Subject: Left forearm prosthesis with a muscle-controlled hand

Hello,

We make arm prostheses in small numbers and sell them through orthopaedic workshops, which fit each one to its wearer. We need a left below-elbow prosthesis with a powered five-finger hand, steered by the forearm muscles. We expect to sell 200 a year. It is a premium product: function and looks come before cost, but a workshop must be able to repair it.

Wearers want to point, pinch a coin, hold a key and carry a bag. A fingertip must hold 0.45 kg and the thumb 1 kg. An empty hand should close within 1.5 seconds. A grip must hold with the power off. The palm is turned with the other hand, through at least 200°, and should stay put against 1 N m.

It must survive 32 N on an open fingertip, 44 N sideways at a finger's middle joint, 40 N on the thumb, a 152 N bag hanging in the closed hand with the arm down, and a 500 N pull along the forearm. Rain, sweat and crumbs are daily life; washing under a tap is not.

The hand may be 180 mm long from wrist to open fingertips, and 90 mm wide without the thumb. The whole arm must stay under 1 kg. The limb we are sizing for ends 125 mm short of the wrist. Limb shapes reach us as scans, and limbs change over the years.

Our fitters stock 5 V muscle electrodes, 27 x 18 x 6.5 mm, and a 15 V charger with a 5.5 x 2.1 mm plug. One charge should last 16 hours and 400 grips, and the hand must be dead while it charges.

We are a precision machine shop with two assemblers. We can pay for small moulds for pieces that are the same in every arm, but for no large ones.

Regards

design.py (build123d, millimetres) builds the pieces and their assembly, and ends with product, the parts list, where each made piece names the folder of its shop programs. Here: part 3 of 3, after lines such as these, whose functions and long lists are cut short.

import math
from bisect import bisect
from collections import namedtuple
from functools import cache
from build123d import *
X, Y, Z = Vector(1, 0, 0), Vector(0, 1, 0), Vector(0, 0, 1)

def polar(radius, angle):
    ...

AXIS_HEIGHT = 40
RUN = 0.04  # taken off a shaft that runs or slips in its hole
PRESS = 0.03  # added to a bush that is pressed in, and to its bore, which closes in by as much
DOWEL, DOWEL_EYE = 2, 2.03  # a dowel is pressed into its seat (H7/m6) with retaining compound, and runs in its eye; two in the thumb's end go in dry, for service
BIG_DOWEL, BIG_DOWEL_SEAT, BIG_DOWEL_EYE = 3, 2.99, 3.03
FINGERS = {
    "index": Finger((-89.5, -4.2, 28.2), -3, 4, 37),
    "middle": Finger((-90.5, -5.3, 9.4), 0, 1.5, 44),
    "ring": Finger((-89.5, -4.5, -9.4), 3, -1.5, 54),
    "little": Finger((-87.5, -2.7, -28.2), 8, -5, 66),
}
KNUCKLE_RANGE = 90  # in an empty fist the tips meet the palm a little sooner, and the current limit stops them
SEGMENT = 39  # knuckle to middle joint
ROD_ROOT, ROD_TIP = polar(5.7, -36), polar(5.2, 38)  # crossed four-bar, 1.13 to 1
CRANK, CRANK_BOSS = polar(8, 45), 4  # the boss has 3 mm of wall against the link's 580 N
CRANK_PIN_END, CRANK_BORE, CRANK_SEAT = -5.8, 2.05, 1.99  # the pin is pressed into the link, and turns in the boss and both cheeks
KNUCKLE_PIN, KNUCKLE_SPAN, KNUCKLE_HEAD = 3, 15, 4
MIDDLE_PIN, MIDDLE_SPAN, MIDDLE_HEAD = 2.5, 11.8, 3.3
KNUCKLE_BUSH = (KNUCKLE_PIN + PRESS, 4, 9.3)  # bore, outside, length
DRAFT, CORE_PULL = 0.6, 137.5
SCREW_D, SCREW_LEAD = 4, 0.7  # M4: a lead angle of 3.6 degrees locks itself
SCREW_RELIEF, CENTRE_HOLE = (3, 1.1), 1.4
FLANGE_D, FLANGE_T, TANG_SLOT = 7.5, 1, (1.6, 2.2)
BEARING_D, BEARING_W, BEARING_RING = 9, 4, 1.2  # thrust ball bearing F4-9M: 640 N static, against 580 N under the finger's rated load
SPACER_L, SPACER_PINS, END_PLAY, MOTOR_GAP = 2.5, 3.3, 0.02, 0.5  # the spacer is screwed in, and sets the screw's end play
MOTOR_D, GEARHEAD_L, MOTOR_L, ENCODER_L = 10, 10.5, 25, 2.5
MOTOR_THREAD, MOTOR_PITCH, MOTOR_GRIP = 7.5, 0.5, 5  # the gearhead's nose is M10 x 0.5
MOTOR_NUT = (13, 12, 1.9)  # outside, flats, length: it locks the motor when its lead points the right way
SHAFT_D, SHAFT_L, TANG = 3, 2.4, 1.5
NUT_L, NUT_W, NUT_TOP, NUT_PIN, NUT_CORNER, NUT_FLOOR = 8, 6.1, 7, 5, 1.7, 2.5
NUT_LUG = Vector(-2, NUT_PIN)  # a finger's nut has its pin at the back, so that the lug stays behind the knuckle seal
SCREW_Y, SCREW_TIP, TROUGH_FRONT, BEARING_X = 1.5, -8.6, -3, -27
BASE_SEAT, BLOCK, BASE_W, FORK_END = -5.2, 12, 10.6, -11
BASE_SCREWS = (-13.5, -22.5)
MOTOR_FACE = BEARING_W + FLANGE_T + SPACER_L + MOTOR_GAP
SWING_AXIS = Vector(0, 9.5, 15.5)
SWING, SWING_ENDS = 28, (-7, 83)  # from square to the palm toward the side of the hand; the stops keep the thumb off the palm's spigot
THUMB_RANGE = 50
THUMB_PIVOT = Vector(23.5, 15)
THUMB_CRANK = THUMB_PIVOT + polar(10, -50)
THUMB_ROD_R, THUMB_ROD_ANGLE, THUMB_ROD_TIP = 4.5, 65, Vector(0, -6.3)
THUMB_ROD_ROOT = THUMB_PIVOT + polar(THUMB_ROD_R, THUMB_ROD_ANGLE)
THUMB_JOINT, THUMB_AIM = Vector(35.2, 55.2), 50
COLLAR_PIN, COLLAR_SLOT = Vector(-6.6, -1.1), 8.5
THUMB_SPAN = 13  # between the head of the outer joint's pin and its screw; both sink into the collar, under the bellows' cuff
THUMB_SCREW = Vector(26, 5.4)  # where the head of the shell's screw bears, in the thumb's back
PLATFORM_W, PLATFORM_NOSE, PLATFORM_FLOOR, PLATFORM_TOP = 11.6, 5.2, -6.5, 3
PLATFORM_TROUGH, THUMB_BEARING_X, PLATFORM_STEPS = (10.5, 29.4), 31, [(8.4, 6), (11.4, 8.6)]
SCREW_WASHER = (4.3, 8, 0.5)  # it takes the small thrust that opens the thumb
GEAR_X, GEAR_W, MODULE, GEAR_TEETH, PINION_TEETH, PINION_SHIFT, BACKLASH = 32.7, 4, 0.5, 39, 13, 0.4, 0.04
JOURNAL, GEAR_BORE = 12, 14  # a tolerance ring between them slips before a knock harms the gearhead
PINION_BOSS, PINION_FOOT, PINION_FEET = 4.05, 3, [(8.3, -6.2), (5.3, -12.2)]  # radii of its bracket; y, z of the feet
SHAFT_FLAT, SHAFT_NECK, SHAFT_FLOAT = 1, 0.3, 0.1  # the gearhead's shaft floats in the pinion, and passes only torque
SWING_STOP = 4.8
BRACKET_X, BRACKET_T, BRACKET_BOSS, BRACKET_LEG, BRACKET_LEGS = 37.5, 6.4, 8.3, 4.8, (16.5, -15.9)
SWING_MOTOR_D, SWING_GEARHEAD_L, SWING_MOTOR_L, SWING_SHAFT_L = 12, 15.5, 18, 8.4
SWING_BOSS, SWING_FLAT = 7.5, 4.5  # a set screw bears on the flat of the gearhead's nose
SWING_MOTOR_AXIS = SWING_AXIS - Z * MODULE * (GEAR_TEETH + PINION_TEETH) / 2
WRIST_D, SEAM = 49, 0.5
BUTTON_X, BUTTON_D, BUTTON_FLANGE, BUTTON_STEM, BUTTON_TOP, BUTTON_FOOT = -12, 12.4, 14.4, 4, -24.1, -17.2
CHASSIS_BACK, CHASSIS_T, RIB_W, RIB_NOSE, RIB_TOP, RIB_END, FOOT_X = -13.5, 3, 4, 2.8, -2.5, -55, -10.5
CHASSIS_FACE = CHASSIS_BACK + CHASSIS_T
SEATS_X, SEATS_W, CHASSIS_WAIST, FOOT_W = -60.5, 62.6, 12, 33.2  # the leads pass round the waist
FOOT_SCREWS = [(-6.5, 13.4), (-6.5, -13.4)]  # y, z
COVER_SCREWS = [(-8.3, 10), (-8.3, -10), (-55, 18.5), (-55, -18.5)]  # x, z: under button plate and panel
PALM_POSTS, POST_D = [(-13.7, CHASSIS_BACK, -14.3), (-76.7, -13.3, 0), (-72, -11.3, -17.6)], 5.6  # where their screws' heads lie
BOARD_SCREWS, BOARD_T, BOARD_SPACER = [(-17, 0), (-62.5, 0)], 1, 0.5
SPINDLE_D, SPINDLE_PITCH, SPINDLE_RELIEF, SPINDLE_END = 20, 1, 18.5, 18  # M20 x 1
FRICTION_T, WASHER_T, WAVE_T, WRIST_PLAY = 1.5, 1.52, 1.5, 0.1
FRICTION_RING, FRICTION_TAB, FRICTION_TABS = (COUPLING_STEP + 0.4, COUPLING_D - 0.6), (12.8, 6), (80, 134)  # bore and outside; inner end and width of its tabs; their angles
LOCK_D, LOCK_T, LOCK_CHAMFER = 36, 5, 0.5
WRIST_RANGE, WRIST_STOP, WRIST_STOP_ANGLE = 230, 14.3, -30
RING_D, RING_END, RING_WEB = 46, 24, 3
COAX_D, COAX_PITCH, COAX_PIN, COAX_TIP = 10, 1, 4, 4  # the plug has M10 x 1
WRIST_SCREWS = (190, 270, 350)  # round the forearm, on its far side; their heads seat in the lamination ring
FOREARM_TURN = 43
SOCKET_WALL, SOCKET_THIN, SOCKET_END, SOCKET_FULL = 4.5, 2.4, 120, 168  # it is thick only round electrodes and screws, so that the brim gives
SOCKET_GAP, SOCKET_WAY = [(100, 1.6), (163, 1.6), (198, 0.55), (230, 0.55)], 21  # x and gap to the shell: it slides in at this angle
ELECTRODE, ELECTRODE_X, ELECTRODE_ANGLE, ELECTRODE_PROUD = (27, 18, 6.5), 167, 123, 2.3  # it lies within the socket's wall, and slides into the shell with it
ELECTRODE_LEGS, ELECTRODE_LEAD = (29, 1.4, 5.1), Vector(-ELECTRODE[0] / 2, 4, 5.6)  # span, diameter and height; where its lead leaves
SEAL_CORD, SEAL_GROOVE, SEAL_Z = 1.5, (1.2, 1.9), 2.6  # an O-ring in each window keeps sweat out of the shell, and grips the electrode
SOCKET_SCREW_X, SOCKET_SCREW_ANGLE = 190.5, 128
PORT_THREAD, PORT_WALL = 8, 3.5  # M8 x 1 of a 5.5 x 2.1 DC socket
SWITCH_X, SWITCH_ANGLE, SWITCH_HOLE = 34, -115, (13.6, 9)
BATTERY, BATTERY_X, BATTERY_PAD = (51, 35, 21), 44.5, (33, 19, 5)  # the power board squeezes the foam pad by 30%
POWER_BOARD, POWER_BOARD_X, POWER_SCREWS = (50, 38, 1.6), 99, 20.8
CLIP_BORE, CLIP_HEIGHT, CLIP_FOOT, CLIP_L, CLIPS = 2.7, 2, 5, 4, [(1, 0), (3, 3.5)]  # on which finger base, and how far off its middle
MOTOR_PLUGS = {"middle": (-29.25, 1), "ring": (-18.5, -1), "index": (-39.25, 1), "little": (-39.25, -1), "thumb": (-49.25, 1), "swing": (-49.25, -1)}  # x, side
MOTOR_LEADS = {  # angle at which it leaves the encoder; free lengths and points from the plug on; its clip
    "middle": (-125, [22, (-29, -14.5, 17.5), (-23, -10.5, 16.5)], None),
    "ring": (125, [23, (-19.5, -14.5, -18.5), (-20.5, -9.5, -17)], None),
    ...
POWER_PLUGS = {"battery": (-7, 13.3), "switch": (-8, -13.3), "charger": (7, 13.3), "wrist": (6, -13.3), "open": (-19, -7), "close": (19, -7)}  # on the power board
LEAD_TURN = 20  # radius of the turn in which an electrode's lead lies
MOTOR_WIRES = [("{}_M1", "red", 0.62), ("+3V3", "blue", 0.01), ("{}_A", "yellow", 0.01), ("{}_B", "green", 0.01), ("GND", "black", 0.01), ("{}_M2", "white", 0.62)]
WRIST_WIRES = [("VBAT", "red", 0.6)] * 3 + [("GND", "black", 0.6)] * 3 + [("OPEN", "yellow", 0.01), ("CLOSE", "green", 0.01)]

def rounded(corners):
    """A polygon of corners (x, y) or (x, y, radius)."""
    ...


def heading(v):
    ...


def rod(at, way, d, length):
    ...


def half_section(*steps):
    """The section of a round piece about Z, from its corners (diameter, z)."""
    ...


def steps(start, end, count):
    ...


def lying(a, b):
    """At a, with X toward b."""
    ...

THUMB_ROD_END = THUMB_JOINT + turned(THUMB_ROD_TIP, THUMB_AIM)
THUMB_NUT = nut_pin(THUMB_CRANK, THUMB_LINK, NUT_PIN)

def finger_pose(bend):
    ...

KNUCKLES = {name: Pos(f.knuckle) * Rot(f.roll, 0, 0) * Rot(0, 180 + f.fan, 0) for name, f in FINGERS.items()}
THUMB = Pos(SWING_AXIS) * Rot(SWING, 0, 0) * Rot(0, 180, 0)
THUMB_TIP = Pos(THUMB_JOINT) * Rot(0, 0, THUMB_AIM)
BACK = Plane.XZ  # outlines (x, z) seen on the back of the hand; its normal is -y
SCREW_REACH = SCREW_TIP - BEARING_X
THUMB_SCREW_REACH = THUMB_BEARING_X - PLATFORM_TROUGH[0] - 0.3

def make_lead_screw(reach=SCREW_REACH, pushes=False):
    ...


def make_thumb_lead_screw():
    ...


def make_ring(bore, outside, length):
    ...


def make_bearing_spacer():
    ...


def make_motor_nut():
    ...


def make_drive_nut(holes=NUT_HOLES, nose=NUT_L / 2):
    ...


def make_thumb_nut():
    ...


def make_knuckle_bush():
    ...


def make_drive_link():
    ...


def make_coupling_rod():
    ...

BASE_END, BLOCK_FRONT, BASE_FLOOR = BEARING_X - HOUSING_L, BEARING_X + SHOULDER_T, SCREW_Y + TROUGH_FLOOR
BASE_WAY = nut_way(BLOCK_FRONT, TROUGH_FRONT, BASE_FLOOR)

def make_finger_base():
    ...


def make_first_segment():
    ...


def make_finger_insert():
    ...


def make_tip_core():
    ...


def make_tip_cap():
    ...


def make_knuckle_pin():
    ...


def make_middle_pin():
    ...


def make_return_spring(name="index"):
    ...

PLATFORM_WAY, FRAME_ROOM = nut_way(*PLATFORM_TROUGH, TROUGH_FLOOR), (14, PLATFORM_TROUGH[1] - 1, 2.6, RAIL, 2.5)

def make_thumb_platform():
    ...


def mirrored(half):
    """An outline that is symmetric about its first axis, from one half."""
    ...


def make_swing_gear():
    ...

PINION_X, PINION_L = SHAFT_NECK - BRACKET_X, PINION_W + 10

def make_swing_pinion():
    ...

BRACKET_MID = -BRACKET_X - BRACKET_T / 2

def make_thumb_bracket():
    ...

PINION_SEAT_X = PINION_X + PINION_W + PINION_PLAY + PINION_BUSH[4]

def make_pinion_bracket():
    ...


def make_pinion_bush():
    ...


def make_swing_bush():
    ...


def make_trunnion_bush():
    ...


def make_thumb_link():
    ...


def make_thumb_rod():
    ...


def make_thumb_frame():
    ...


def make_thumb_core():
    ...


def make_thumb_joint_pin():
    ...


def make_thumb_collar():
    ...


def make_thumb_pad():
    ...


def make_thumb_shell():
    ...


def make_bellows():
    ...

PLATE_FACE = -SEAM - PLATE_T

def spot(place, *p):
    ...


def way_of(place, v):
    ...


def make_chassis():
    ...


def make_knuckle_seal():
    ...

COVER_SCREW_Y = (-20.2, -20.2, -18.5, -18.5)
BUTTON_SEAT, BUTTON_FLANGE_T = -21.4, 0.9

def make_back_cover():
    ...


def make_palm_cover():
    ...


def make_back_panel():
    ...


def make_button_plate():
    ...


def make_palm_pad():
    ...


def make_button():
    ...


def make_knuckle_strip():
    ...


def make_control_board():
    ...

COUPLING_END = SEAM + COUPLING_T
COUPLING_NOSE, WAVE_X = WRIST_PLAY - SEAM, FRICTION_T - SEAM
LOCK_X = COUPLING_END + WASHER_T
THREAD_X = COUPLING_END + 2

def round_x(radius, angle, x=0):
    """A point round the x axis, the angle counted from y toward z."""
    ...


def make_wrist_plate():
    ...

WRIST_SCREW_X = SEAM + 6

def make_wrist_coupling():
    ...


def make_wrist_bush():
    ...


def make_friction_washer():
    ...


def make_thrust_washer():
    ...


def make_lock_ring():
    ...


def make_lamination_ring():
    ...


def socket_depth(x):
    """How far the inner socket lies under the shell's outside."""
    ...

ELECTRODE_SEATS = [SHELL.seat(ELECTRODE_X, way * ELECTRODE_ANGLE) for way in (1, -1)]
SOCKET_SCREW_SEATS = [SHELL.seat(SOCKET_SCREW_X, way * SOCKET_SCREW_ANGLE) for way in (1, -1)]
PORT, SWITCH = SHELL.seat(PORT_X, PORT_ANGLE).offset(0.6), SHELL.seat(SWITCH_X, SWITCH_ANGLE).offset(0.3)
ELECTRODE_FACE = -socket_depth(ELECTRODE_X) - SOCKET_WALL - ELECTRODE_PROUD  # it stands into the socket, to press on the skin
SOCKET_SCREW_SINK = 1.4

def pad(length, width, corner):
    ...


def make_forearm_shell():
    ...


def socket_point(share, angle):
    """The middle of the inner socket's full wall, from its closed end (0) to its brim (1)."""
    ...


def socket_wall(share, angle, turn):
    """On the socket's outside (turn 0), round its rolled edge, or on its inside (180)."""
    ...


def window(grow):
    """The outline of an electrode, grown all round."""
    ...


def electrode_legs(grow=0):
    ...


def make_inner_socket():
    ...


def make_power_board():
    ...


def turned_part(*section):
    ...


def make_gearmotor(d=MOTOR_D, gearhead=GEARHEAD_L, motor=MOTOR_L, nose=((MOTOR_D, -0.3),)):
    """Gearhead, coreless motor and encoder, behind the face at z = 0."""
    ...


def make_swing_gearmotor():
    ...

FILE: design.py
def make_bearing_inner_ring():
    """The thrust bearing's shaft washer, with the balls in their cage."""
    d, top = BEARING_D - 0.2, BEARING_W - BEARING_RING - END_PLAY
    return turned_part((SCREW_D, 0), (d, 0), (d, BEARING_RING), (d - 0.6, BEARING_RING), (d - 0.6, top), (SCREW_D + 0.6, top), (SCREW_D + 0.6, BEARING_RING), (SCREW_D, BEARING_RING))


def make_motor_shaft(length, flats):
    with BuildPart() as part:
        add(rod((0, 0, -4.95), Z, SHAFT_D, length + 4.95))
        for x in flats:
            with Locations((x + math.copysign(1, x), 0, SHAFT_NECK + length / 2)):
                Box(2, 4, length, mode=Mode.SUBTRACT)
    return part.part


def make_screw(d, length, head, key=0, key_depth=0):
    """A screw under the corners of its head; with a hexagon socket, or else a cross recess."""
    top = head[-1][1]
    with BuildPart() as part:
        revolve(half_section((0, -length), (0.78 * d, -length), (d, 0.11 * d - length), *head, (0, top)), Axis.Z)
        with BuildSketch(Plane.XY.offset(top)):
            if key:
                RegularPolygon(key / 2, 6, major_radius=False)
            else:
                Rectangle(d, d / 4)
                Rectangle(d / 4, d)
        extrude(amount=-(key_depth or 0.55 * top), mode=Mode.SUBTRACT)
    return part.part


def make_pan_screw(d, length, head_d=0):
    return make_screw(d, length, [(d, 0), (head_d or 2 * d, 0), (head_d or 2 * d, 0.36 * d), (1.7 * d, 0.62 * d), (1.2 * d, 0.8 * d)])


def make_sunk_screw(d, length):
    return make_screw(d, length, [(d, -0.62 * d), (2.24 * d, 0)], {2: 1.3, 3: 2}[d], 0.42 * d)


def make_nut(d, flats, height):
    with BuildPart() as part:
        with BuildSketch():
            RegularPolygon(flats / 2, 6, major_radius=False)
            Circle(d / 2, mode=Mode.SUBTRACT)
        extrude(amount=height)
    return part.part


def make_dowel(d, length):
    return turned_part((0, 0), (0.8 * d, 0), (d, 0.1 * d), (d, length - 0.1 * d), (0.8 * d, length), (0, length))


def make_insert(d, length):
    return turned_part((d, 0), (d + 1, 0), (d + 1, -length), (d, -length))


def make_lead_clip():
    """A self-adhesive foot under y = 0 with a slit ring along x."""
    with BuildPart() as part:
        with BuildSketch(Plane.YZ):
            with Locations((0.3 - CLIP_HEIGHT, 0)):
                Rectangle(0.6, CLIP_FOOT)
            Circle(CLIP_HEIGHT - 0.1)
            Circle(CLIP_BORE / 2, mode=Mode.SUBTRACT)
            with Locations((CLIP_HEIGHT, 0)):
                Rectangle(2, 0.5, mode=Mode.SUBTRACT)
        extrude(amount=CLIP_L / 2, both=True)
    return part.part


def make_charging_socket():
    return turned_part((0, -13), (6.5, -13), (6.5, -8), (PORT_THREAD, -8), (PORT_THREAD, 0), (10, 0), (10, 2), (5.6, 2), (5.6, -7), (2, -7), (2, 1), (0, 1))


def make_coax_socket():
    return turned_part((0, 0), (COAX_D - 0.6, 0), (COAX_D, 0.3), (COAX_D, SPINDLE_END), (COAX_D + 4, SPINDLE_END), (COAX_D + 4, SPINDLE_END + 1), (COAX_PIN + 1, SPINDLE_END + 1),
                       (COAX_PIN + 0.1, SPINDLE_END), (COAX_PIN + 0.1, COAX_TIP - 0.5), (0, COAX_TIP - 0.5))


def make_coax_plug():
    neck = RING_END - RING_WEB - 1
    return turned_part((0, COAX_TIP), (COAX_PIN - 1.5, COAX_TIP), (COAX_PIN, COAX_TIP + 1), (COAX_PIN, neck), (COAX_D - 0.6, neck), (COAX_D, neck + 0.3), (COAX_D, RING_END),
                       (COAX_D + 4, RING_END), (COAX_D + 4, RING_END + 2), (0, RING_END + 2))


def make_electrode():
    """Its face with three titanium contacts at z = 0; a rubber leg at each end snaps into the wall of the socket's window."""
    with BuildPart() as part:
        extrude(window(0), ELECTRODE[2])
        with Locations((-9, 0), (0, 0), (9, 0)):
            Box(4.5, 12, 0.6)
        add(electrode_legs())
    return part.part


def make_electrode_seal():
    path = window(SEAL_GROOVE[0] / 2).outer_wire()
    with BuildPart() as part:  # as it lies in its groove
        with BuildSketch(Plane(path @ 0, z_dir=path % 0)):
            Circle(SEAL_CORD / 2)
        sweep(path=path)
    return part.part


def make_battery():
    length, width, height = BATTERY
    with BuildPart() as part:
        extrude(Plane.YZ * pad(height, width, 2), length)
    return part.part


def make_battery_pad():
    with BuildPart() as part:  # as fitted
        Box(*BATTERY_PAD[:2], POWER_BOARD_X - BATTERY_X - BATTERY[0] + 0.2, align=(Align.CENTER, Align.CENTER, Align.MAX))
    return part.part


def make_switch():
    length, width = (size - 0.3 for size in SWITCH_HOLE)
    with BuildPart() as part:
        extrude(pad(length, width, 0.3), -9)
        extrude(pad(15, 10.5, 1), 1.5)
        extrude(Plane.XZ * rounded([(-5, 1.5), (5, 1.5), (5, 2), (0, 2.3), (-5, 4)]), 3.4, both=True)
        extrude(Plane.ZX * rounded(mirrored([(-3.6, length / 2 + 0.7), (-4, length / 2 + 0.7), (-7.5, length / 2)])), 1.5, both=True)
        with Locations((-2.5, 0, -10.5), (2.5, 0, -10.5)):
            Box(0.5, 2.8, 3)
    return part.part


# ---------------------------------------------------------------- Assembly
if __name__ == "__main__":
    ARM = Pos(0, 0, AXIS_HEIGHT)
    FORE = ARM * Rot(FOREARM_TURN, 0, 0)
    ON_X, OFF_X = Plane.YZ.location, Rot(0, -90, 0)
    thumb = ARM * THUMB
    thumb_tip = thumb * THUMB_TIP
    bases = [ARM * k for k in KNUCKLES.values()]
    poses = [finger_pose(f.bend) for f in FINGERS.values()]
    segments = [b * Rot(0, 0, f.bend) for b, f in zip(bases, FINGERS.values())]
    tips = [b * Pos(p.joint) * Rot(0, 0, p.tip_angle) for b, p in zip(bases, poses)]
    nuts = [b * Pos(p.nut - NUT_LUG) for b, p in zip(bases, poses)] + [thumb * Pos(THUMB_NUT.X, 0)]
    springs = [b * lying(p.seat, p.shoulder) * ON_X for b, p in zip(bases, poses)]
    drives = [b * Pos(BEARING_X, SCREW_Y) * ON_X for b in bases] + [thumb * Pos(THUMB_BEARING_X, 0) * OFF_X]
    bearings = [d * Pos(0, 0, -BEARING_W) for d in drives[:4]] + [drives[4] * Pos(0, 0, -FLANGE_T) * Rot(180, 0, 0)]
    motors = [d * Pos(0, 0, -MOTOR_FACE) for d in drives]
    swing_motor = ARM * Pos(SWING_MOTOR_AXIS - X * BRACKET_X) * ON_X
    pinion = ARM * Pos(SWING_MOTOR_AXIS + X * PINION_X) * ON_X * Rot(0, 0, -SWING * GEAR_TEETH / PINION_TEETH)
    lock_ring = ARM * Pos(LOCK_X, 0) * ON_X
    power_board = FORE * Pos(POWER_BOARD_X, 0) * ON_X * Rot(0, 0, -90)
    clips = {f"Lead clip-{k}": bases[on - 1] * Pos(BASE_END + CLIP_L / 2 + 1, SCREW_Y + BLOCK / 2 + CLIP_HEIGHT, z) for k, (on, z) in enumerate(CLIPS, 1)}
    electrodes = [FORE * s.offset(ELECTRODE_FACE).location for s in ELECTRODE_SEATS]

    def facing(place, at, way):
        """At that point of the place, with z along the way."""
        return place * Plane(Vector(at), z_dir=way).location

    def across(place, at, length):
        return place * Pos(Vector(at) - Z * length / 2)

    base, bush, lead_screw, motor_nut, spacer, nut = make_finger_base(), make_knuckle_bush(), make_lead_screw(), make_motor_nut(), make_bearing_spacer(), make_drive_nut()
    link, coupling_rod, segment, insert, core, cap = make_drive_link(), make_coupling_rod(), make_first_segment(), make_finger_insert(), make_tip_core(), make_tip_cap()
    knuckle_pin, middle_pin, electrode, lead_clip = make_knuckle_pin(), make_middle_pin(), make_electrode(), make_lead_clip()
    gearmotor, motor_shaft = make_gearmotor(), make_motor_shaft(SHAFT_L, (TANG / 2, -TANG / 2))
    inner_ring, outer_ring = make_bearing_inner_ring(), make_ring(SCREW_D + 0.2, BEARING_D, BEARING_RING)
    pin_2x6, pin_2x8, pin_2x12, pin_3x8 = make_dowel(2, 6), make_dowel(2, 8), make_dowel(2, 12), make_dowel(3, 8)
    pan_2x4, pan_2x5, pan_16x3, tapping = make_pan_screw(2, 4), make_pan_screw(2, 5), make_pan_screw(1.6, 3), make_pan_screw(2.2, 9.5, 4.2)
    sunk_2x6, sunk_2x8, sunk_2x10, sunk_2x12, sunk_3x6, sunk_3x10 = (make_sunk_screw(*size) for size in ((2, 6), (2, 8), (2, 10), (2, 12), (3, 6), (3, 10)))
    socket_screw = make_screw(4, 6, [(4, 0), (7.6, 0), (7.6, 0.35), (6.6, 1.1), (5, 1.75), (3.2, 2.2)], 2.5, 1.3)
    seal, socket_insert, post_insert, board_spacer = make_electrode_seal(), make_insert(4, 4), make_insert(2, 4), make_ring(2.2, 5, BOARD_SPACER)

    assembly = Compound(children=[
        FORE * make_forearm_shell(),  # Forearm shell-1
        FORE * make_inner_socket(),  # Inner socket-1
        *[FORE * s.offset(-SOCKET_SCREW_SINK).location * socket_screw for s in SOCKET_SCREW_SEATS],  # Socket screw
        *[FORE * s.offset(-socket_depth(SOCKET_SCREW_X)).location * socket_insert for s in SOCKET_SCREW_SEATS],  # Socket insert
        *[place * electrode for place in electrodes],  # Electrode
        *[place * Pos(0, 0, SEAL_Z) * seal for place in electrodes],  # Electrode seal
        FORE * Pos(BATTERY_X, 0) * make_battery(),  # Battery-1
        power_board * make_power_board(),  # Power board-1
        power_board * make_battery_pad(),  # Battery pad-1
        *[power_board * Pos(way * POWER_SCREWS, 0, POWER_BOARD[2]) * tapping for way in (1, -1)],  # Tapping screw
        FORE * PORT.location * make_charging_socket(),  # Charging socket-1
        FORE * PORT.offset(-PORT_WALL - 4).location * make_nut(PORT_THREAD, 13, 4),  # Charging socket nut-1
        FORE * SWITCH.location * make_switch(),  # Battery switch-1
        FORE * make_lamination_ring(),  # Lamination ring-1
        ARM * ON_X * make_coax_plug(),  # Coaxial plug-1
        FORE * make_wrist_coupling(),  # Wrist coupling-1
        *[facing(FORE, round_x(RING_D / 2 - 0.04, a, WRIST_SCREW_X), round_x(1, a)) * sunk_3x6 for a in WRIST_SCREWS],  # Wrist screw
        ARM * Pos(SEAM, 0) * ON_X * make_wrist_bush(),  # Wrist bush-1
        FORE * Pos(-SEAM, 0) * ON_X * make_friction_washer(),  # Friction washer-1
        ARM * Pos(COUPLING_END, 0) * ON_X * make_thrust_washer(),  # Thrust washer-1
        FORE * Pos(WAVE_X, 0) * ON_X * make_ring(*FRICTION_RING, WAVE_T),  # Wave washer-1
        lock_ring * make_lock_ring(),  # Lock ring-1
        facing(lock_ring, (0, SPINDLE_D / 2 + 6, LOCK_T / 2), Y) * make_screw(3, 6, [(3, 0)], 1.5, 1.2),  # Lock screw-1
        ARM * make_wrist_plate(),  # Wrist plate-1
        ARM * ON_X * make_coax_socket(),  # Coaxial socket-1
        facing(ARM, round_x(WRIST_STOP, WRIST_STOP_ANGLE, PLATE_FACE + 0.3), X) * make_dowel(3, 6),  # Wrist stop pin-1
        ARM * make_chassis(),  # Chassis-1
        *[facing(ARM, (-SEAM - 0.04, y, z), X) * sunk_3x10 for y, z in FOOT_SCREWS],  # Foot screw
        *[b * base for b in bases],  # Finger base
        *[facing(b, (x, BASE_SEAT - CHASSIS_T, 0), -Y) * sunk_2x6 for b in bases for x in BASE_SCREWS],  # Base screw
        *[across(b, (0, 0), KNUCKLE_BUSH[2]) * bush for b in bases],  # Knuckle bush
        *[d * lead_screw for d in drives[:4]],  # Lead screw
        drives[4] * make_thumb_lead_screw(),  # Thumb lead screw-1
        drives[4] * make_ring(*SCREW_WASHER),  # Screw washer-1
        *[place * inner_ring for place in bearings],  # Bearing inner ring
        *[place * Pos(0, 0, BEARING_W - BEARING_RING) * outer_ring for place in bearings],  # Bearing outer ring
        *[m * Pos(0, 0, MOTOR_GAP - END_PLAY) * spacer for m in motors],  # Bearing spacer
        *[m * Pos(0, 0, -MOTOR_GRIP - MOTOR_NUT[2]) * motor_nut for m in motors],  # Motor nut
        *[m * gearmotor for m in motors[:4]],  # Gearmotor
        *[m * Rot(0, 0, 90) * motor_shaft for m in motors[:4]],  # Gearmotor shaft
        motors[4] * make_gearmotor(),  # Thumb gearmotor-1
        motors[4] * Rot(0, 0, 90) * make_motor_shaft(SHAFT_L, (TANG / 2, -TANG / 2)),  # Thumb gearmotor shaft-1
        *[n * nut for n in nuts[:4]],  # Drive nut

        nuts[4] * make_thumb_nut(),  # Thumb nut-1
        *[across(n, NUT_LUG, 6) * pin_2x6 for n in nuts[:4]],  # Link pin
        across(thumb, THUMB_NUT, 6) * pin_2x6,  # Link pin-5
        *[b * lying(p.nut, p.crank) * link for b, p in zip(bases, poses)],  # Drive link
        *[s * segment for s in segments],  # First segment
        *[s * insert for s in segments],  # Finger insert
        *[s * Pos(CRANK + Z * CRANK_PIN_END) * pin_2x12 for s in segments],  # Crank pin
        *[facing(s, Z * KNUCKLE_SPAN / 2, -Z) * knuckle_pin for s in segments],  # Knuckle pin
        *[facing(s, -Z * KNUCKLE_SPAN / 2, -Z) * pan_2x4 for s in segments],  # Knuckle screw
        *[facing(s, (SEGMENT, 0, MIDDLE_SPAN / 2), -Z) * middle_pin for s in segments],  # Middle pin
        *[facing(s, (SEGMENT, 0, -MIDDLE_SPAN / 2), -Z) * pan_16x3 for s in segments],  # Middle screw
        *[b * lying(ROD_ROOT, p.rod_end) * coupling_rod for b, p in zip(bases, poses)],  # Coupling rod
        *[across(b, ROD_ROOT, 8) * pin_2x8 for b in bases],  # Rod pin
        *[across(t, ROD_TIP, 8) * pin_2x8 for t in tips],  # Tip pin
        *[t * core for t in tips],  # Tip core
        *[t * cap for t in tips],  # Tip cap
        springs[0] * make_return_spring("index"),  # Index spring-1
        springs[1] * make_return_spring("middle"),  # Middle spring-1
        springs[2] * make_return_spring("ring"),  # Ring spring-1
        springs[3] * make_return_spring("little"),  # Little spring-1
        ARM * make_thumb_bracket(),  # Thumb bracket-1
        *[facing(ARM, (BRACKET_MID, CHASSIS_BACK, z), -Y) * sunk_2x8 for z in BRACKET_LEGS],  # Bracket screw
        thumb * Pos(BRACKET_X, 0) * ON_X * make_swing_bush(),  # Swing bush-1
        thumb * Pos(-PLATE_FACE, 0) * OFF_X * make_trunnion_bush(),  # Trunnion bush-1
        thumb * make_thumb_platform(),  # Thumb platform-1
        thumb * Pos(PLATFORM_NOSE - 4, 0) * ON_X * pin_3x8,  # Trunnion-1
        thumb * Pos(PLATFORM_NOSE - 2.2, -SWING_STOP) * ON_X * pin_2x6,  # Swing stop pin-1
        thumb * Pos(GEAR_X, 0) * ON_X * make_ring(JOURNAL - RUN - PRESS, GEAR_BORE + PRESS, GEAR_W),  # Tolerance ring-1
        thumb * Pos(GEAR_X, 0) * ON_X * make_swing_gear(),  # Swing gear-1
        swing_motor * make_swing_gearmotor(),  # Swing gearmotor-1
        facing(swing_motor, (SWING_FLAT + 3, 0, -BRACKET_T / 2), X) * make_screw(3, 3, [(3, 0)], 1.5, 1.2),  # Swing motor screw-1
        pinion * Pos(0, 0, -SHAFT_NECK) * make_motor_shaft(SWING_SHAFT_L, (SHAFT_FLAT,)),  # Swing gearmotor shaft-1
        pinion * make_swing_pinion(),  # Swing pinion-1
        ARM * make_pinion_bracket(),  # Pinion bracket-1
        ARM * Pos(SWING_MOTOR_AXIS + X * PINION_SEAT_X) * ON_X * make_pinion_bush(),  # Pinion bush-1
        *[facing(ARM, (-BRACKET_X - BRACKET_T, y, z), -X) * sunk_2x12 for y, z in PINION_FEET],  # Pinion bracket screw
        thumb * lying(THUMB_NUT, THUMB_CRANK) * make_thumb_link(),  # Thumb link-1
        across(thumb, THUMB_CRANK, 6) * pin_2x6,  # Link pin-6
        thumb * make_thumb_frame(),  # Thumb frame-1
        across(thumb, THUMB_PIVOT, 12) * make_dowel(BIG_DOWEL, 12),  # Thumb pivot-1
        thumb * lying(THUMB_ROD_ROOT, THUMB_ROD_END) * make_thumb_rod(),  # Thumb rod-1
        across(thumb, THUMB_ROD_ROOT, 12) * pin_2x12,  # Thumb rod pin-1
        across(thumb_tip, THUMB_ROD_TIP, 8) * pin_2x8,  # Tip pin-5
        thumb_tip * make_thumb_core(),  # Thumb core-1
        thumb_tip * make_thumb_collar(),  # Thumb collar-1
        facing(thumb_tip, Z * THUMB_SPAN / 2, -Z) * make_thumb_joint_pin(),  # Thumb joint pin-1
        facing(thumb_tip, -Z * THUMB_SPAN / 2, -Z) * pan_2x4,  # Thumb joint screw-1
        across(thumb_tip, COLLAR_PIN, 16) * make_dowel(DOWEL, 16),  # Collar pin-1
        thumb_tip * make_thumb_shell(),  # Thumb shell-1
        facing(thumb_tip, THUMB_SCREW, Y) * make_pan_screw(2, 8),  # Thumb shell screw-1
        thumb_tip * make_thumb_pad(),  # Thumb pad-1
        thumb * make_bellows(),  # Bellows-1
        *[facing(ARM, (x, CHASSIS_BACK, z), -Y) * board_spacer for x, z in BOARD_SCREWS],  # Board spacer
        ARM * BACK.offset(BOARD_SPACER - CHASSIS_BACK).location * make_control_board(),  # Control board-1
        *[facing(ARM, (x, CHASSIS_BACK - BOARD_SPACER - BOARD_T, z), -Y) * pan_2x5 for x, z in BOARD_SCREWS],  # Board screw
        *[place * lead_clip for place in clips.values()],  # Lead clip
        ARM * make_knuckle_seal(),  # Knuckle seal-1
        ARM * make_palm_cover(),  # Palm cover-1
        *[facing(ARM, Vector(head) + Y * (CHASSIS_T + 0.3), -Y) * post_insert for head in PALM_POSTS],  # Post insert
        *[facing(ARM, head, -Y) * sunk_2x8 for head in PALM_POSTS],  # Post screw
        ARM * make_palm_pad(),  # Palm pad-1
        ARM * make_back_cover(),  # Back cover-1
        *[facing(ARM, (x, y, z), -Y) * sunk_2x10 for (x, z), y in zip(COVER_SCREWS[:2], COVER_SCREW_Y)],  # Rear cover screw
        *[facing(ARM, (x, y, z), -Y) * sunk_2x8 for (x, z), y in zip(COVER_SCREWS[2:], COVER_SCREW_Y[2:])],  # Front cover screw
        facing(ARM, (BUTTON_X, BUTTON_SEAT, 0), -Y) * make_button(),  # Button-1
        ARM * make_button_plate(),  # Button plate-1
        ARM * make_back_panel(),  # Back panel-1
        ARM * make_knuckle_strip(),  # Knuckle strip-1
    ])

    # ------------------------------------------------------------ Product
    def at(place, *p):
        return [round(v, 3) for v in spot(place, *p)]

    def way(place, v):
        return [round(c, 5) for c in way_of(place, v)]

    def copies(count, *names):
        return [f"{name}-{k + 1}" for name in names for k in range(count)]

    def numbered(k, *names):
        return [f"{name}-{k}" for name in names]

    def made(material, finish, *names, **more):
        return {name: {"folder": name.lower().replace(" ", "_"), "material": material, "finish": finish, **more} for name in names}

    def bought(what, *names, **more):
        return {name: {"bought": what, **more} for name in names}

    def thread(male, d, pitch, start, end, axis=Z):
        return [{"male": male, "d": d, "pitch": pitch, "from": list(axis * start), "to": list(axis * end)}]

    def put(names, place=None, side=None, travel=20):
        return {"put": [names] if isinstance(names, str) else names, **({"from": way(place, side), "travel": travel} if place else {})}

    def lead(name, place, *moves):
        return {"put": [name], "path": [way(place, Vector(move)) for move in moves]}

    def hinge(name, on, moves, place, point, axis=Z, **more):
        return {"name": name, "type": "hinge", "on": on, "moves": moves, "at": at(place, point), "axis": way(place, axis), **more}

    def loop(first, second, place, point):
        return {"between": [first, second], "at": at(place, point), "axis": way(place, Z)}

    bodies = {
        "forearm": ["Forearm shell-1"],
        "hand": [*copies(1, "Wrist plate", "Thrust washer", "Lock ring", "Lock screw", "Coaxial socket", "Wrist stop pin", "Trunnion bush", "Chassis", "Thumb bracket", "Swing bush",
                         "Swing gearmotor", "Swing motor screw", "Control board", "Palm cover", "Palm pad", "Back cover", "Button", "Button plate", "Back panel", "Knuckle strip", "Bellows",
                         "Knuckle seal", "Pinion bracket", "Pinion bush"),
                 *copies(2, "Foot screw", "Bracket screw", "Pinion bracket screw", "Lead clip", "Board spacer", "Board screw", "Rear cover screw", "Front cover screw"), *copies(3, "Post insert", "Post screw"),
                 *copies(4, "Finger base", "Knuckle bush", "Bearing outer ring", "Bearing spacer", "Motor nut", "Gearmotor", "Rod pin"), *copies(8, "Base screw")],
        "thumb platform": [*copies(1, "Thumb platform", "Trunnion", "Swing stop pin", "Tolerance ring", "Swing gear", "Thumb pivot", "Thumb rod pin", "Screw washer", "Thumb gearmotor"),
                           *numbered(5, "Bearing outer ring", "Bearing spacer", "Motor nut")],
        "swing pinion": copies(1, "Swing pinion", "Swing gearmotor shaft"),
        "thumb segment": [*copies(1, "Thumb frame", "Thumb collar", "Thumb joint pin", "Thumb joint screw", "Collar pin"), "Link pin-6"],
        "thumb tip": [*copies(1, "Thumb core", "Thumb shell", "Thumb shell screw", "Thumb pad"), "Tip pin-5"],
        "thumb rod": ["Thumb rod-1"],
        "thumb link": ["Thumb link-1"],
    }
    joints = [
        hinge("wrist", "forearm", "hand", ARM, Vector(), X, range=[-WRIST_RANGE / 2, WRIST_RANGE / 2], holds_by=["Friction washer-1", "Wrist plate-1"]),
        hinge("thumb swing", "hand", "thumb platform", ARM, SWING_AXIS - X * BRACKET_X, X, range=[end - SWING for end in SWING_ENDS]),
        hinge("swing pinion", "hand", "swing pinion", pinion, Vector()),
        hinge("thumb bend", "thumb platform", "thumb segment", thumb, THUMB_PIVOT, -Z, range=[0, THUMB_RANGE]),
        hinge("thumb outer joint", "thumb segment", "thumb tip", thumb, THUMB_JOINT, -Z),
        hinge("thumb rod", "thumb platform", "thumb rod", thumb, THUMB_ROD_ROOT),
        hinge("thumb link", "thumb segment", "thumb link", thumb, THUMB_CRANK),
    ]
    loops = [loop("thumb rod", "thumb tip", thumb, THUMB_ROD_END), loop("thumb link", "thumb nut", thumb, THUMB_NUT)]
    couples = [{"follows": "swing pinion", "drive": "thumb swing", "ratio": -GEAR_TEETH / PINION_TEETH, "between": ["Swing pinion-1", "Swing gear-1"]}]
    joins, seated, motor_drives, fingertips, finger_groups = [], [], [], [], []

    def screw_drive(k, name, on, screw, nut, link, motor, shaft, window):
        """Enters the screw and nut of a digit, and gives the steps that fit them. window: how far ahead of the nut its way in lies."""
        place = drives[k - 1]
        pin, inner, outer, spacer, lock = numbered(k, "Link pin", "Bearing inner ring", "Bearing outer ring", "Bearing spacer", "Motor nut")
        bodies.update({f"{name} screw": [screw, inner, shaft], f"{name} nut": [nut, pin]})
        joints.extend([hinge(f"{name} screw", on, f"{name} screw", place, Vector()), {**hinge(f"{name} nut", on, f"{name} nut", place, Vector()), "type": "slide", "at": at(nuts[k - 1], 0, 0)}])
        couples.append({"follows": f"{name} screw", "drive": f"{name} nut", "ratio": -360 / SCREW_LEAD, "between": [screw, nut]})
        joins.append([pin, nut, "press"])
        return [lead(nut, nuts[k - 1], X * window, Y * 30), put(link, nuts[k - 1], Y), put(pin, nuts[k - 1], Z),
                {"group": f"{name} spindle", "steps": [put(screw), put([inner, outer], bearings[k - 1], Z, 30)]}, put(f"@{name} spindle", place, -Z, 45), put(spacer, place, -Z),
                {"group": f"{name} motor", "steps": [put([motor, shaft]), put(lock, place, Z)]}, put(f"@{name} motor", place, -Z)]

    for k, (name, finger, b, s, t, p) in enumerate(zip(FINGERS, FINGERS.values(), bases, segments, tips, poses), 1):
        spring, along = f"{name.title()} spring-1", (p.rod_end - ROD_ROOT).normalized()
        bodies.update({
            f"{name} segment": numbered(k, "First segment", "Finger insert", "Knuckle pin", "Knuckle screw", "Middle pin", "Middle screw"),
            f"{name} tip": numbered(k, "Tip core", "Tip cap", "Tip pin"), f"{name} rod": [f"Coupling rod-{k}", spring], f"{name} link": numbered(k, "Drive link", "Crank pin")})
        joints += [hinge(name, "hand", f"{name} segment", b, Vector(), range=[-finger.bend, KNUCKLE_RANGE - finger.bend]), hinge(f"{name} middle joint", f"{name} segment", f"{name} tip", b, p.joint),
                   hinge(f"{name} rod", "hand", f"{name} rod", b, ROD_ROOT), hinge(f"{name} link", f"{name} segment", f"{name} link", b, p.crank)]
        loops += [loop(f"{name} rod", f"{name} tip", b, p.rod_end), loop(f"{name} link", f"{name} nut", b, p.nut)]  # the nut's pin is held in the end of a slot by the spring
        joins += [[*numbered(k, one, other), how] for one, other, how in (
            ("Knuckle bush", "Finger base", "press"), ("Rod pin", "Finger base", "press"), ("Finger insert", "First segment", "glue"),
            ("Crank pin", "Drive link", "press"), ("Tip pin", "Tip core", "press"), ("Tip cap", "Tip core", "overmould"))]
        seated.append({"copy": spring, "from": [f"{name} segment", at(b, p.seat)], "to": [f"{name} rod", at(b, p.shoulder)]})
        motor_drives.append({"joint": name, "by": numbered(k, "Gearmotor", "Gearmotor shaft"), "rated": 0.54, "peak": 0.88, "speed": 78})
        fingertips.append({"on": f"Tip cap-{k}", "at": at(t, 30, 14), "payload_kg": 0.45})
        finger_groups.append({"group": f"{name} finger", "steps": [
            put(f"Finger base-{k}"), put(f"Knuckle bush-{k}", b, Z),
            *screw_drive(k, name, "hand", *numbered(k, "Lead screw", "Drive nut", "Drive link", "Gearmotor", "Gearmotor shaft"), sum(BASE_WAY[1][:2]) / 2 - (p.nut - NUT_LUG).X),
            put(f"First segment-{k}", s, polar(-1, CORE_PULL - 1), 40),
            {"group": f"{name} fingertip", "steps": [put(f"Tip core-{k}"), put(f"Tip cap-{k}", t, X, 35), put(f"Coupling rod-{k}", b, -along), put(f"Tip pin-{k}", b, Z), put(spring, b, -along, 35)]},
            put(f"@{name} fingertip", b, along, 55), put(numbered(k, "Rod pin", "Crank pin", "Knuckle pin", "Middle pin"), b, Z),
            put(numbered(k, "Knuckle screw", "Middle screw"), b, -Z), put(f"Finger insert-{k}", s, -Y)]})

    thumb_motor = copies(1, "Thumb gearmotor", "Thumb gearmotor shaft")
    thumb_screw = screw_drive(5, "thumb", "thumb platform", *copies(1, "Thumb lead screw", "Thumb nut", "Thumb link"), *thumb_motor, sum(PLATFORM_WAY[1][:2]) / 2 - THUMB_NUT.X)
    thumb_end = [
        put("Thumb core-1", thumb_tip, X), put("Tip pin-5", thumb, Z), put("Thumb collar-1", thumb_tip, X, 55), put(["Thumb joint pin-1", "Collar pin-1"], thumb, Z, 25), put("Thumb joint screw-1", thumb, -Z),
        {"group": "thumb tip", "steps": [put("Thumb shell-1"), put("Thumb pad-1", thumb_tip, polar(1, -45))]}, put("@thumb tip", thumb_tip, X, 40),
        put("Thumb shell screw-1", thumb_tip, Y)]
    thumb_drive = {"group": "thumb drive", "steps": [
        put("Thumb bracket-1"), put("Swing bush-1", ARM, X),
        {"group": "platform", "steps": [
            put("Thumb platform-1"), put(["Trunnion-1", "Swing stop pin-1"], ARM, X), put("Screw washer-1", ARM, -X), *thumb_screw[:-2], put("Tolerance ring-1", ARM, -X), put("Swing gear-1", ARM, -X),
            put("Thumb frame-1", thumb, Y, 40), put("Thumb rod-1", thumb, X), put(["Thumb pivot-1", "Thumb rod pin-1", "Link pin-6"], thumb, -Z)]},
        put("@platform", ARM, X, 45), *thumb_screw[-2:],
        put(copies(1, "Swing gearmotor", "Swing gearmotor shaft"), ARM, -X), put("Swing motor screw-1", ARM, Y), put("Swing pinion-1", ARM, X, 40),
        {"group": "pinion bearing", "steps": [put("Pinion bracket-1"), put("Pinion bush-1", ARM, -X)]}, put("@pinion bearing", ARM, X, 40), put(copies(2, "Pinion bracket screw"), ARM, -X, 45)]}
    hand = {"group": "hand", "steps": [
        put("Chassis-1"), *finger_groups,
        *[step for k, (name, b) in enumerate(zip(FINGERS, bases)) for step in (put(f"@{name} finger", b, Y, 80), put([f"Base screw-{2 * k + 1}", f"Base screw-{2 * k + 2}"], b, -Y))],
        *[put(clip, place, Y) for clip, place in clips.items()], thumb_drive, put("@thumb drive", ARM, Y, 25), put(copies(2, "Bracket screw"), ARM, -Y),
        {"group": "wrist plate", "steps": [put("Wrist plate-1"), put(["Trunnion bush-1", "Wrist stop pin-1"], ARM, -X), put("Coaxial socket-1", ARM, X, 25)]},
        put("@wrist plate", ARM, X), put(copies(2, "Foot screw"), ARM, X, 30),
        put(copies(2, "Board spacer"), ARM, -Y), put("Control board-1", ARM, -Y), put(copies(2, "Board screw"), ARM, -Y),
        {"group": "palm", "steps": [put("Palm cover-1"), put(copies(3, "Post insert"), ARM, -Y), put("Palm pad-1", ARM, Y), put("Knuckle seal-1", ARM, -Y, 40)]},
        lead("@palm", ARM, (0, 14, 0), (-5, 1, 5), (0, 9, 12), (3, 9, 7), (4, 45, 4)), put(copies(3, "Post screw"), ARM, -Y), *thumb_end,
        put("Back cover-1", ARM, -Y, 35), put(copies(2, "Rear cover screw", "Front cover screw"), ARM, -Y), put("Button-1", ARM, -Y),
        put("Button plate-1", ARM, -Y), put("Back panel-1", ARM, -Y), put("Knuckle strip-1", ARM, -Y, 35), put("Bellows-1", thumb_tip, X, 120),
        {"group": "coupling", "steps": [put("Wrist coupling-1"), put("Wrist bush-1", ARM, -X), put("Wave washer-1", ARM, -X), put("Friction washer-1", ARM, -X)]},
        *[put(name, ARM, X, 25) for name in ("@coupling", "Thrust washer-1", "Lock ring-1")], put("Lock screw-1", lock_ring, Y)]}

    # Rails: CELLS, 7.4 V from the battery, through the 3.15 A fuse, the switch and a transistor to VBAT (3 A peak), and over the wrist's slip ring to the control board.
    # ADAPTER, 15 V 0.7 A from a class II medical adapter (up to 24 V does no harm), feeds the charger through a 1.25 A fuse: 8.4 V 1 A, between 0 and 40 C at the pack's thermistor.
    # It also wakes the charger and shuts VBAT off. All of this lies behind diodes, so an adapter of the wrong polarity does nothing.
    # +5V, 10 mA, on the power board feeds both electrodes; their signals OPEN and CLOSE cross the wrist to two analogue inputs.
    # +3V3, 75 mA, on the control board feeds the controller, the radio and six encoders. Each motor has half a twin bridge (0.62 A rated, chopped at 1 A; the swing 0.32 and 0.43 A) and one six-wire lead with its encoder.
    # The controller reads the six shunts and keeps their sum to 1.8 A, or 3 A for a second: the digits close together, and tighten three at a time.
    # Over the Bluetooth radio the prosthetist sees both muscle signals while the arm is worn, and sets their gains and thresholds in the controller.
    # The battery switch cuts all drives; the screws lock themselves and the swing has a back-stop, so there are no brakes.
    def harness(name, after, socket, far, place, run, wires, size, clip=None):
        """A lead from a board's socket to one part. run: free lengths, points of the place, and the clip."""
        return {"name": name, "after": after, "ends": {"board": socket, "far": far},
                "holds": {"clip": {"by": clip, "at": at(clips[clip], 0, 0), "along": way(clips[clip], X)}} if clip else {},
                "runs": [["board", *[at(place, step) if isinstance(step, (tuple, Vector)) else step for step in run], "far"]],
                "wires": [[net, f"board.{pin}", f"far.{other}", f"{size} {colour}", amps] for pin, other, (net, colour, amps) in wires]}

    def wire_end(on, by, place, p, out, row, pitch):
        return {"on": on, "by": by, "at": at(place, p), "out": way(place, out), "row": way(place, row), "pitch": pitch, **({"after": on} if by == "solder" else {})}

    def straight(*wires):
        return [(pin, pin, wire) for pin, wire in enumerate(wires, 1)]

    def power_socket(name):
        return {"board": "Power board-1", "ref": f"J{list(POWER_PLUGS).index(name) + 1}", "after": "Tapping screw-1"}

    def forearm_lead(name, far, length, points, wires):
        """It is plugged from the elbow end, loops over the board's edge, and lies between battery and shell."""
        x, y = POWER_PLUGS[name]
        beside = [(POWER_BOARD_X + 17, 1.35 * y, -x), (POWER_BOARD_X, 1.7 * y, -x), (BATTERY_X + 5, 1.1 * y, -x)]
        return harness(f"{name.title()} lead", "Tapping screw-1", power_socket(name), far, FORE, [length, *beside, *points], wires, "AWG24 PTFE")

    harnesses = []
    encoders = {name: (motor, place, MOTOR_D, GEARHEAD_L + MOTOR_L) for name, motor, place in zip([*FINGERS, "thumb"], copies(4, "Gearmotor") + thumb_motor, motors)}
    encoders["swing"] = ("Swing gearmotor-1", swing_motor, SWING_MOTOR_D, SWING_GEARHEAD_L + SWING_MOTOR_L)
    for k, name in enumerate(MOTOR_PLUGS, 1):
        (motor, place, d, length), (angle, run, clip) = encoders[name], MOTOR_LEADS[name]
        harnesses.append(harness(f"{name.title()} motor lead", "Board screw-1", {"board": "Control board-1", "ref": f"J{k}", "keyed": "a numbered sleeve on each lead"},
                                 wire_end(motor, "lead", place, polar(d / 2, angle) - Z * (length + ENCODER_L / 2), polar(1, angle), polar(1, angle + 90), 0.65), ARM, run,
                                 straight(*[(net.format(name.upper()), *rest) for net, *rest in MOTOR_WIRES]), "AWG32 flex", clip))
    poles = list(dict.fromkeys(WRIST_WIRES))
    harnesses += [
        harness("Hand supply", "Board screw-1", {"board": "Control board-1", "ref": "J7"}, wire_end("Coaxial socket-1", "solder", ARM, Vector(), -X, Z, 1.8), ARM,
                [45, (-17, -13, 17), (-14, -7, 15.5), (-14, -1, 7), (-8, 0.5, 0)], [(pin, poles.index(wire) + 1, wire) for pin, wire in enumerate(WRIST_WIRES, 1)], "AWG28 PTFE"),
        forearm_lead("battery", wire_end("Battery-1", "lead", FORE, (BATTERY_X, 2, 5), -X, Z, 2), 120, [(38, 8, 5)], straight(("CELLS", "red", 1.8), ("NTC", "white", 0.01), ("GND", "black", 1.8))),
        # Switch and charging socket come with their leads, whose plugs pass through their holes in the shell.
        forearm_lead("switch", wire_end("Battery switch-1", "lead", FORE * SWITCH.location, (0, 1.4, -11), Y, X, 5), 125, [], straight(("SWITCHED", "orange", 1.8), ("FUSED", "red", 1.8))),
        forearm_lead("charger", wire_end("Charging socket-1", "lead", FORE * PORT.location, (3.2, 0, -11), X, Y, 2), 105, [], straight(("ADAPTER", "violet", 0.7), ("GND", "black", 0.7))),
        forearm_lead("wrist", wire_end("Coaxial plug-1", "solder", FORE, (RING_END + 2, 0, 0), X, Z, 2.5), 125, [(36, -7, -3)], straight(("VBAT", "red", 1.8), ("GND", "black", 1.8), *poles[2:]))]
    # Each lead comes with its electrode and is taped to the socket. It is plugged while the socket is still out of the shell, and its slack lies in one turn ahead of the socket's end.
    for k, (name, side, place) in enumerate(zip(("open", "close"), (1, -1), electrodes), 1):
        angle = side * ELECTRODE_ANGLE - 10
        tape, beyond = (socket_wall(share, angle, 0) * 1.35 - socket_point(share, angle) * 0.35 for share in (0.42, 0.4))
        turn = [round_x(LEAD_TURN, a, x + side) for a, x in zip(steps(heading(Vector(POWER_PLUGS[name])) - 90 + 360 * (side > 0) + 330, angle + 50, 6), steps(SOCKET_END - 3, SOCKET_END + 1, 6))]
        harnesses.append({**harness(f"{name.title()} electrode lead", "Electrode-2", {**power_socket(name), "keyed": "a numbered sleeve on each lead"},
                                    wire_end(f"Electrode-{k}", "lead", place, ELECTRODE_LEAD, -X, Y, 0.7), FORE, [165, *turn, "tape", 27],
                                    straight(("+5V", "red", 0.01), (f"{name.upper()}_SKIN", "white", 0.01), ("GND", "black", 0.01)), "AWG32 PTFE"),
                          "holds": {"tape": {"by": "tape", "on": "Inner socket-1", "at": at(FORE, tape), "along": way(FORE, (beyond - tape).normalized())}}})

    GEARMOTOR = "coreless DC gear motor 10 x 25 mm, 7.4 V, 21000 rpm free, 2 mN m at 0.62 A, planetary {}:1, with Hall encoder"
    SWING_GEARMOTOR = "coreless DC gear motor 12 x 18 mm, 7.4 V, 11500 rpm free, 1.9 mN m at 0.32 A, steel planetary 256:1 for 0.8 N m static, with back-stop and Hall encoder"
    DOWELS = {"Link pin": "2x6", "Swing stop pin": "2x6", "Rod pin": "2x8", "Tip pin": "2x8", "Crank pin": "2x12", "Thumb rod pin": "2x12", "Collar pin": "2x16",
              "Wrist stop pin": "3x6", "Trunnion": "3x8", "Thumb pivot": "3x12"}

    product = {
        "name": "Myoelectric forearm prosthesis, left, with a six-motor hand",
        "yearly": 200,
        "pieces": {
            **made("PA12", "white paint", "Forearm shell", "Back panel"),
            **made("PA12", "black plastic", "Inner socket"),
            **made("PA12", "black paint", "Palm cover", "Back cover", "Button plate", "Thumb collar", "Thumb shell"),
            **made("PA6-GF30", "black paint", "First segment"),
            **made("PA12", "#2c2a2e paint", "Finger insert"),
            **made("silicone", "white plastic", "Tip cap", "Thumb pad"),
            **made("rubber EPDM", "white plastic", "Knuckle strip", "Palm pad"),
            **made("rubber NBR", "white plastic", "Knuckle seal"),  # it bears the drives' grease
            **made("rubber EPDM", "black rubber", "Bellows", "Button"),
            **made("aluminium 7075-T6", "aluminium", "Chassis", "Finger base", "Tip core", "Thumb bracket", "Pinion bracket", "Thumb platform", "Thumb frame", "Thumb core", "Lamination ring"),
            **made("phosphor bronze", "bronze", "Drive nut", "Thumb nut", threads=thread(False, SCREW_D, SCREW_LEAD, -NUT_L / 2, NUT_L / 2, X)),
            **made("phosphor bronze", "bronze", "Bearing spacer", threads=thread(True, MOTOR_D, MOTOR_PITCH, SPACER_L, 0)),
            **made("aluminium 7075-T6", "aluminium", "Wrist plate", threads=thread(True, SPINDLE_D, SPINDLE_PITCH, SPINDLE_END, THREAD_X, X)),
            **made("stainless steel 303", "stainless steel", "Lock ring", threads=thread(False, SPINDLE_D, SPINDLE_PITCH, 0, LOCK_T)),
            **made("stainless steel 420", "stainless steel", "Lead screw", threads=thread(True, SCREW_D, SCREW_LEAD, SCREW_REACH, 0)),
            **made("stainless steel 420", "stainless steel", "Thumb lead screw", threads=thread(True, SCREW_D, SCREW_LEAD, THUMB_SCREW_REACH, SCREW_RELIEF[1])),
            **made("stainless steel 304", "stainless steel", "Motor nut", threads=thread(False, MOTOR_D, MOTOR_PITCH, 0, MOTOR_NUT[2])),
            **made("stainless steel 303", "stainless steel", "Wrist coupling"),
            **made("stainless steel 420", "stainless steel", "Knuckle pin", "Middle pin", "Thumb joint pin", "Swing gear", "Swing pinion"),
            **made("stainless spring steel 301", "stainless steel", "Drive link", "Coupling rod", "Thumb link", "Thumb rod"),
            **made("stainless steel 304", "stainless steel", *[f"{name.title()} spring" for name in FINGERS]),
            **made("phosphor bronze", "bronze", "Knuckle bush", "Swing bush", "Trunnion bush", "Pinion bush", "Wrist bush", "Thrust washer"),
            **made("phenolic laminate", "black plastic", "Friction washer"),
            **made("FR4", "green plastic", "Control board", "Power board"),
            **bought(GEARMOTOR.format(25), "Gearmotor", finish="steel", material="steel", grams=17, threads=thread(True, MOTOR_D, MOTOR_PITCH, 0, -MOTOR_THREAD)),
            **bought(GEARMOTOR.format(25), "Gearmotor shaft", finish="steel", material="steel", grams=0.4),
            **bought(GEARMOTOR.format(34), "Thumb gearmotor", finish="steel", material="steel", grams=17, threads=thread(True, MOTOR_D, MOTOR_PITCH, 0, -MOTOR_THREAD)),
            **bought(GEARMOTOR.format(34), "Thumb gearmotor shaft", finish="steel", material="steel", grams=0.4),
            **bought(SWING_GEARMOTOR, "Swing gearmotor", finish="steel", material="steel", grams=21),
            **bought(SWING_GEARMOTOR, "Swing gearmotor shaft", finish="steel", material="steel", grams=0.7),
            **bought("low-profile myoelectric skin electrode 27 x 18 x 6.5, 5 V, 90 to 450 Hz, fixed gain", "Electrode", finish="grey plastic", material="TPE", grams=4),
            **bought("lithium-ion battery 2S 7.4 V 2000 mAh with protection and thermistor", "Battery", finish="blue plastic", material="ABS", grams=85),
            **bought("rocker switch 15 x 10.5, 6 A, snap-in, with leads", "Battery switch", finish="black plastic", material="PA6", grams=2),
            **bought("coaxial wrist connector, 4-pole slip ring, 5 A", "Coaxial plug", finish="brass", material="brass", grams=5, threads=thread(True, COAX_D, COAX_PITCH, RING_END - RING_WEB - 1, RING_END)),
            **bought("coaxial wrist connector, 4-pole slip ring, 5 A", "Coaxial socket", finish="black plastic", material="PA6", grams=3),
            **bought("JACK 5.5x2.1", "Charging socket", finish="stainless steel"), **bought("ISO4035 M8x1", "Charging socket nut"),
            **bought("thrust ball bearing F4-9M, 4 x 9 x 4, 640 N static", "Bearing inner ring", "Bearing outer ring", finish="steel", material="bearing steel 100Cr6", grams=0.6),
            **bought("bronze washer 4.3 x 8 x 0.5", "Screw washer", finish="bronze", material="phosphor bronze", grams=0.16),
            **bought("wave spring washer 34.2 x 41.4 x 0.6, four waves, 2.35 high free, 190 N at 1.5", "Wave washer", finish="stainless steel", material="stainless spring steel 301", grams=2),
            **bought("silicone O-ring 27 x 1.5, 50 Shore A", "Electrode seal", finish="black rubber", material="silicone", grams=0.2),
            **bought("self-adhesive nylon cable clip, 2 to 2.5 mm", "Lead clip", finish="white plastic", material="PA6", grams=0.04),
            **bought("tolerance ring 12 x 14 x 4, stainless, sorted to slip at 1.4 to 1.7 N m", "Tolerance ring", finish="stainless steel", material="stainless spring steel 301", grams=0.2),
            **bought("self-adhesive foam pad 33 x 19 x 5", "Battery pad", finish="black rubber", material="foam", grams=0.2),
            **bought("nylon washer 2.2 x 5 x 0.5", "Board spacer", finish="white plastic", material="PA6", grams=0.01),
            # Every thread in metal, the bearing spacers among them, gets medium thread locker.
            **bought("ISO7380 M4x6", "Socket screw", finish="stainless steel"), **bought("INSERT M4x4", "Socket insert"), **bought("INSERT M2x4", "Post insert"), **bought("TAPPING 2.2x9.5", "Tapping screw"),
            **bought("ISO10642 M3x6", "Wrist screw", finish="stainless steel"), **bought("ISO10642 M3x10", "Foot screw"), **bought("ISO10642 M2x6", "Base screw"),
            **bought("ISO10642 M2x8", "Bracket screw", "Post screw", "Front cover screw"), **bought("ISO10642 M2x10", "Rear cover screw"), **bought("ISO10642 M2x12", "Pinion bracket screw"),
            **bought("ISO7045 M2x4", "Knuckle screw", "Thumb joint screw", finish="stainless steel"), **bought("ISO7045 M2x8", "Thumb shell screw", finish="stainless steel"), **bought("ISO7045 M1.6x3", "Middle screw", finish="stainless steel"), **bought("ISO7045 M2x5", "Board screw"),
            **bought("ISO4026 M3x6", "Lock screw"), **bought("ISO4026 M3x3", "Swing motor screw"),
            **{name: {"bought": f"ISO2338 {size}", "material": "stainless steel 420", "finish": "stainless steel"} for name, size in DOWELS.items()},
        },
        "bodies": bodies,
        "joins": [
            *joins,
            *[[f"{one}-1", f"{other}-1", "press"] for one, other in (
                ("Wrist bush", "Wrist coupling"), ("Wrist stop pin", "Wrist plate"), ("Trunnion bush", "Wrist plate"), ("Swing bush", "Thumb bracket"), ("Pinion bush", "Pinion bracket"),
                ("Trunnion", "Thumb platform"), ("Swing stop pin", "Thumb platform"), ("Thumb pivot", "Thumb platform"), ("Thumb rod pin", "Thumb platform"),
                ("Tolerance ring", "Thumb platform"), ("Swing gear", "Tolerance ring"))],
            ["Link pin-6", "Thumb frame-1", "press"], ["Tip pin-5", "Thumb core-1", "press"],  # the tip pin goes in dry, for service, and the collar's cheeks keep it in
            *[["Collar pin-1", name, "press"] for name in ("Thumb frame-1", "Thumb collar-1")],  # dry too, and the bellows' cuff covers its ends
            # The knurled inserts are melted in with a hot tip
            *[[name, "Inner socket-1", "press"] for name in copies(2, "Socket insert")], *[[name, "Palm cover-1", "press"] for name in copies(3, "Post insert")],
            *[[f"{one}-1", f"{other}-1", "glue"] for one, other in (
                ("Lamination ring", "Forearm shell"), ("Battery pad", "Power board"), ("Coaxial socket", "Wrist plate"), ("Palm pad", "Palm cover"), ("Knuckle seal", "Palm cover"))],
            # These peel off for service: transfer tape under panel, plate and strip, rubber cement under the bellows' beads
            *[[f"{one}-1", f"{other}-1", "glue"] for one, other in (
                ("Back panel", "Back cover"), ("Button plate", "Back cover"), ("Knuckle strip", "Back cover"), ("Knuckle strip", "Palm cover"), ("Bellows", "Palm cover"), ("Bellows", "Thumb collar"))],
            *[[clip, f"Finger base-{on}", "glue"] for clip, (on, _) in zip(clips, CLIPS)],
            ["Thumb pad-1", "Thumb shell-1", "snap"],  # its bead locks it, and it is bedded in cold-curing silicone on the primed shell
            ["Battery switch-1", "Forearm shell-1", "snap"], *[[name, "Inner socket-1", "snap"] for name in copies(2, "Electrode")],
        ],
        "joints": joints,
        "stops": [*[{"joint": "wrist", "at": end * WRIST_RANGE / 2, "between": ["Wrist stop pin-1", "Wrist coupling-1"]} for end in (-1, 1)],
                  *[{"joint": "thumb swing", "at": end - SWING, "between": ["Swing stop pin-1", "Wrist plate-1"]} for end in SWING_ENDS]],
        "loops": loops,
        "couples": couples,
        "springs": seated,
        "slings": [["Bellows-1", "hand", "thumb segment"]],  # a rubber gaiter that flexes and twists with the thumb
        "drives": [*motor_drives,
                   {"joint": "thumb bend", "by": thumb_motor, "rated": 1.15, "peak": 1.85, "speed": 42},
                   # 256:1 at 62% and 39:13 at 95%. The controller sets its count anew whenever the thumb meets a stop, so a slip of the tolerance ring lasts one stroke.
                   # The ring holds the drive's peak, and passes 0.57 N m at most to the gearhead, which bears 0.8.
                   {"joint": "thumb swing", "by": copies(1, "Swing gearmotor", "Swing gearmotor shaft"), "rated": 0.85, "peak": 1.15, "speed": 90}],
        "harnesses": harnesses,
        "tools": [*fingertips, {"on": "Thumb pad-1", "at": at(thumb_tip, 47, -13), "payload_kg": 1}],
        "order": [
            put("Forearm shell-1"), put("Charging socket-1", FORE, PORT.z_dir), lead("Charging socket nut-1", FORE, PORT.z_dir * -15, X * -50), put("Battery switch-1", FORE, SWITCH.z_dir),
            {"group": "ring", "steps": [put("Lamination ring-1"), put("Coaxial plug-1", ARM, X, 30)]}, put("@ring", ARM, -X, 35),
            put("Battery-1", ARM, X, 170), {"group": "power board", "steps": [put("Power board-1"), put("Battery pad-1", ARM, -X)]},
            lead("@power board", FORE, X * 55, polar(80, SOCKET_WAY)), put(copies(2, "Tapping screw"), ARM, X, 120),
            {"group": "socket", "steps": [put("Inner socket-1"), *[put(f"Socket insert-{k}", FORE, seat.z_dir) for k, seat in enumerate(SOCKET_SCREW_SEATS, 1)],
                                          *[put(f"Electrode seal-{k}", FORE, -seat.z_dir) for k, seat in enumerate(ELECTRODE_SEATS, 1)],
                                          *[put(f"Electrode-{k}", FORE, seat.z_dir) for k, seat in enumerate(ELECTRODE_SEATS, 1)]]},
            lead("@socket", FORE, polar(11, SOCKET_WAY + 2), polar(120, SOCKET_WAY - 2.5)), *[put(f"Socket screw-{k}", FORE, seat.z_dir) for k, seat in enumerate(SOCKET_SCREW_SEATS, 1)],
            hand, put("@hand", ARM, -X, 30), *[put(f"Wrist screw-{k}", FORE, round_x(1, a)) for k, a in enumerate(WRIST_SCREWS, 1)],
        ],
        "show": [
            {"move": {**{name: -f.bend for name, f in FINGERS.items()}, "thumb swing": 54}, "seconds": 1.2},
            {"move": {"thumb swing": -25, "wrist": 40}, "seconds": 1},
            {"move": {"index": 5, "middle": -3, "ring": 24, "little": 15, "thumb bend": 29}, "seconds": 1.2},
            {"move": {"index": -FINGERS["index"].bend, "middle": 34, "thumb bend": 0, "thumb swing": 30}, "seconds": 1},
            {"move": {"index": 40, "thumb bend": 41, "wrist": 0}, "seconds": 1},
            {"move": {**dict.fromkeys(FINGERS, 0), "thumb bend": 0, "thumb swing": 0}, "seconds": 1},
        ],
        "stands": False,
        "mounted": ["Inner socket-1"],  # worn on the limb
        "spec": {"grams": 900, "volts": 7.4,
                 "loads": [{"on": "Tip cap-2", "newtons": 32, "way": way(tips[1], -Y), "at": at(tips[1], 30, 14)},
                           {"on": "First segment-1", "newtons": 44, "way": way(segments[0], Z), "at": at(segments[0], SEGMENT, 0)},
                           {"on": "Thumb pad-1", "newtons": 40, "way": way(thumb_tip, Y), "at": at(thumb_tip, 47, -13)},
                           {"on": "First segment-3", "newtons": 152 / len(FINGERS), "way": way(segments[2], -Y), "at": at(segments[2], SEGMENT / 2, 5)},
                           {"on": "Chassis-1", "newtons": 500, "way": way(ARM, -X), "at": at(ARM, SEATS_X, CHASSIS_FACE)}]},
    }
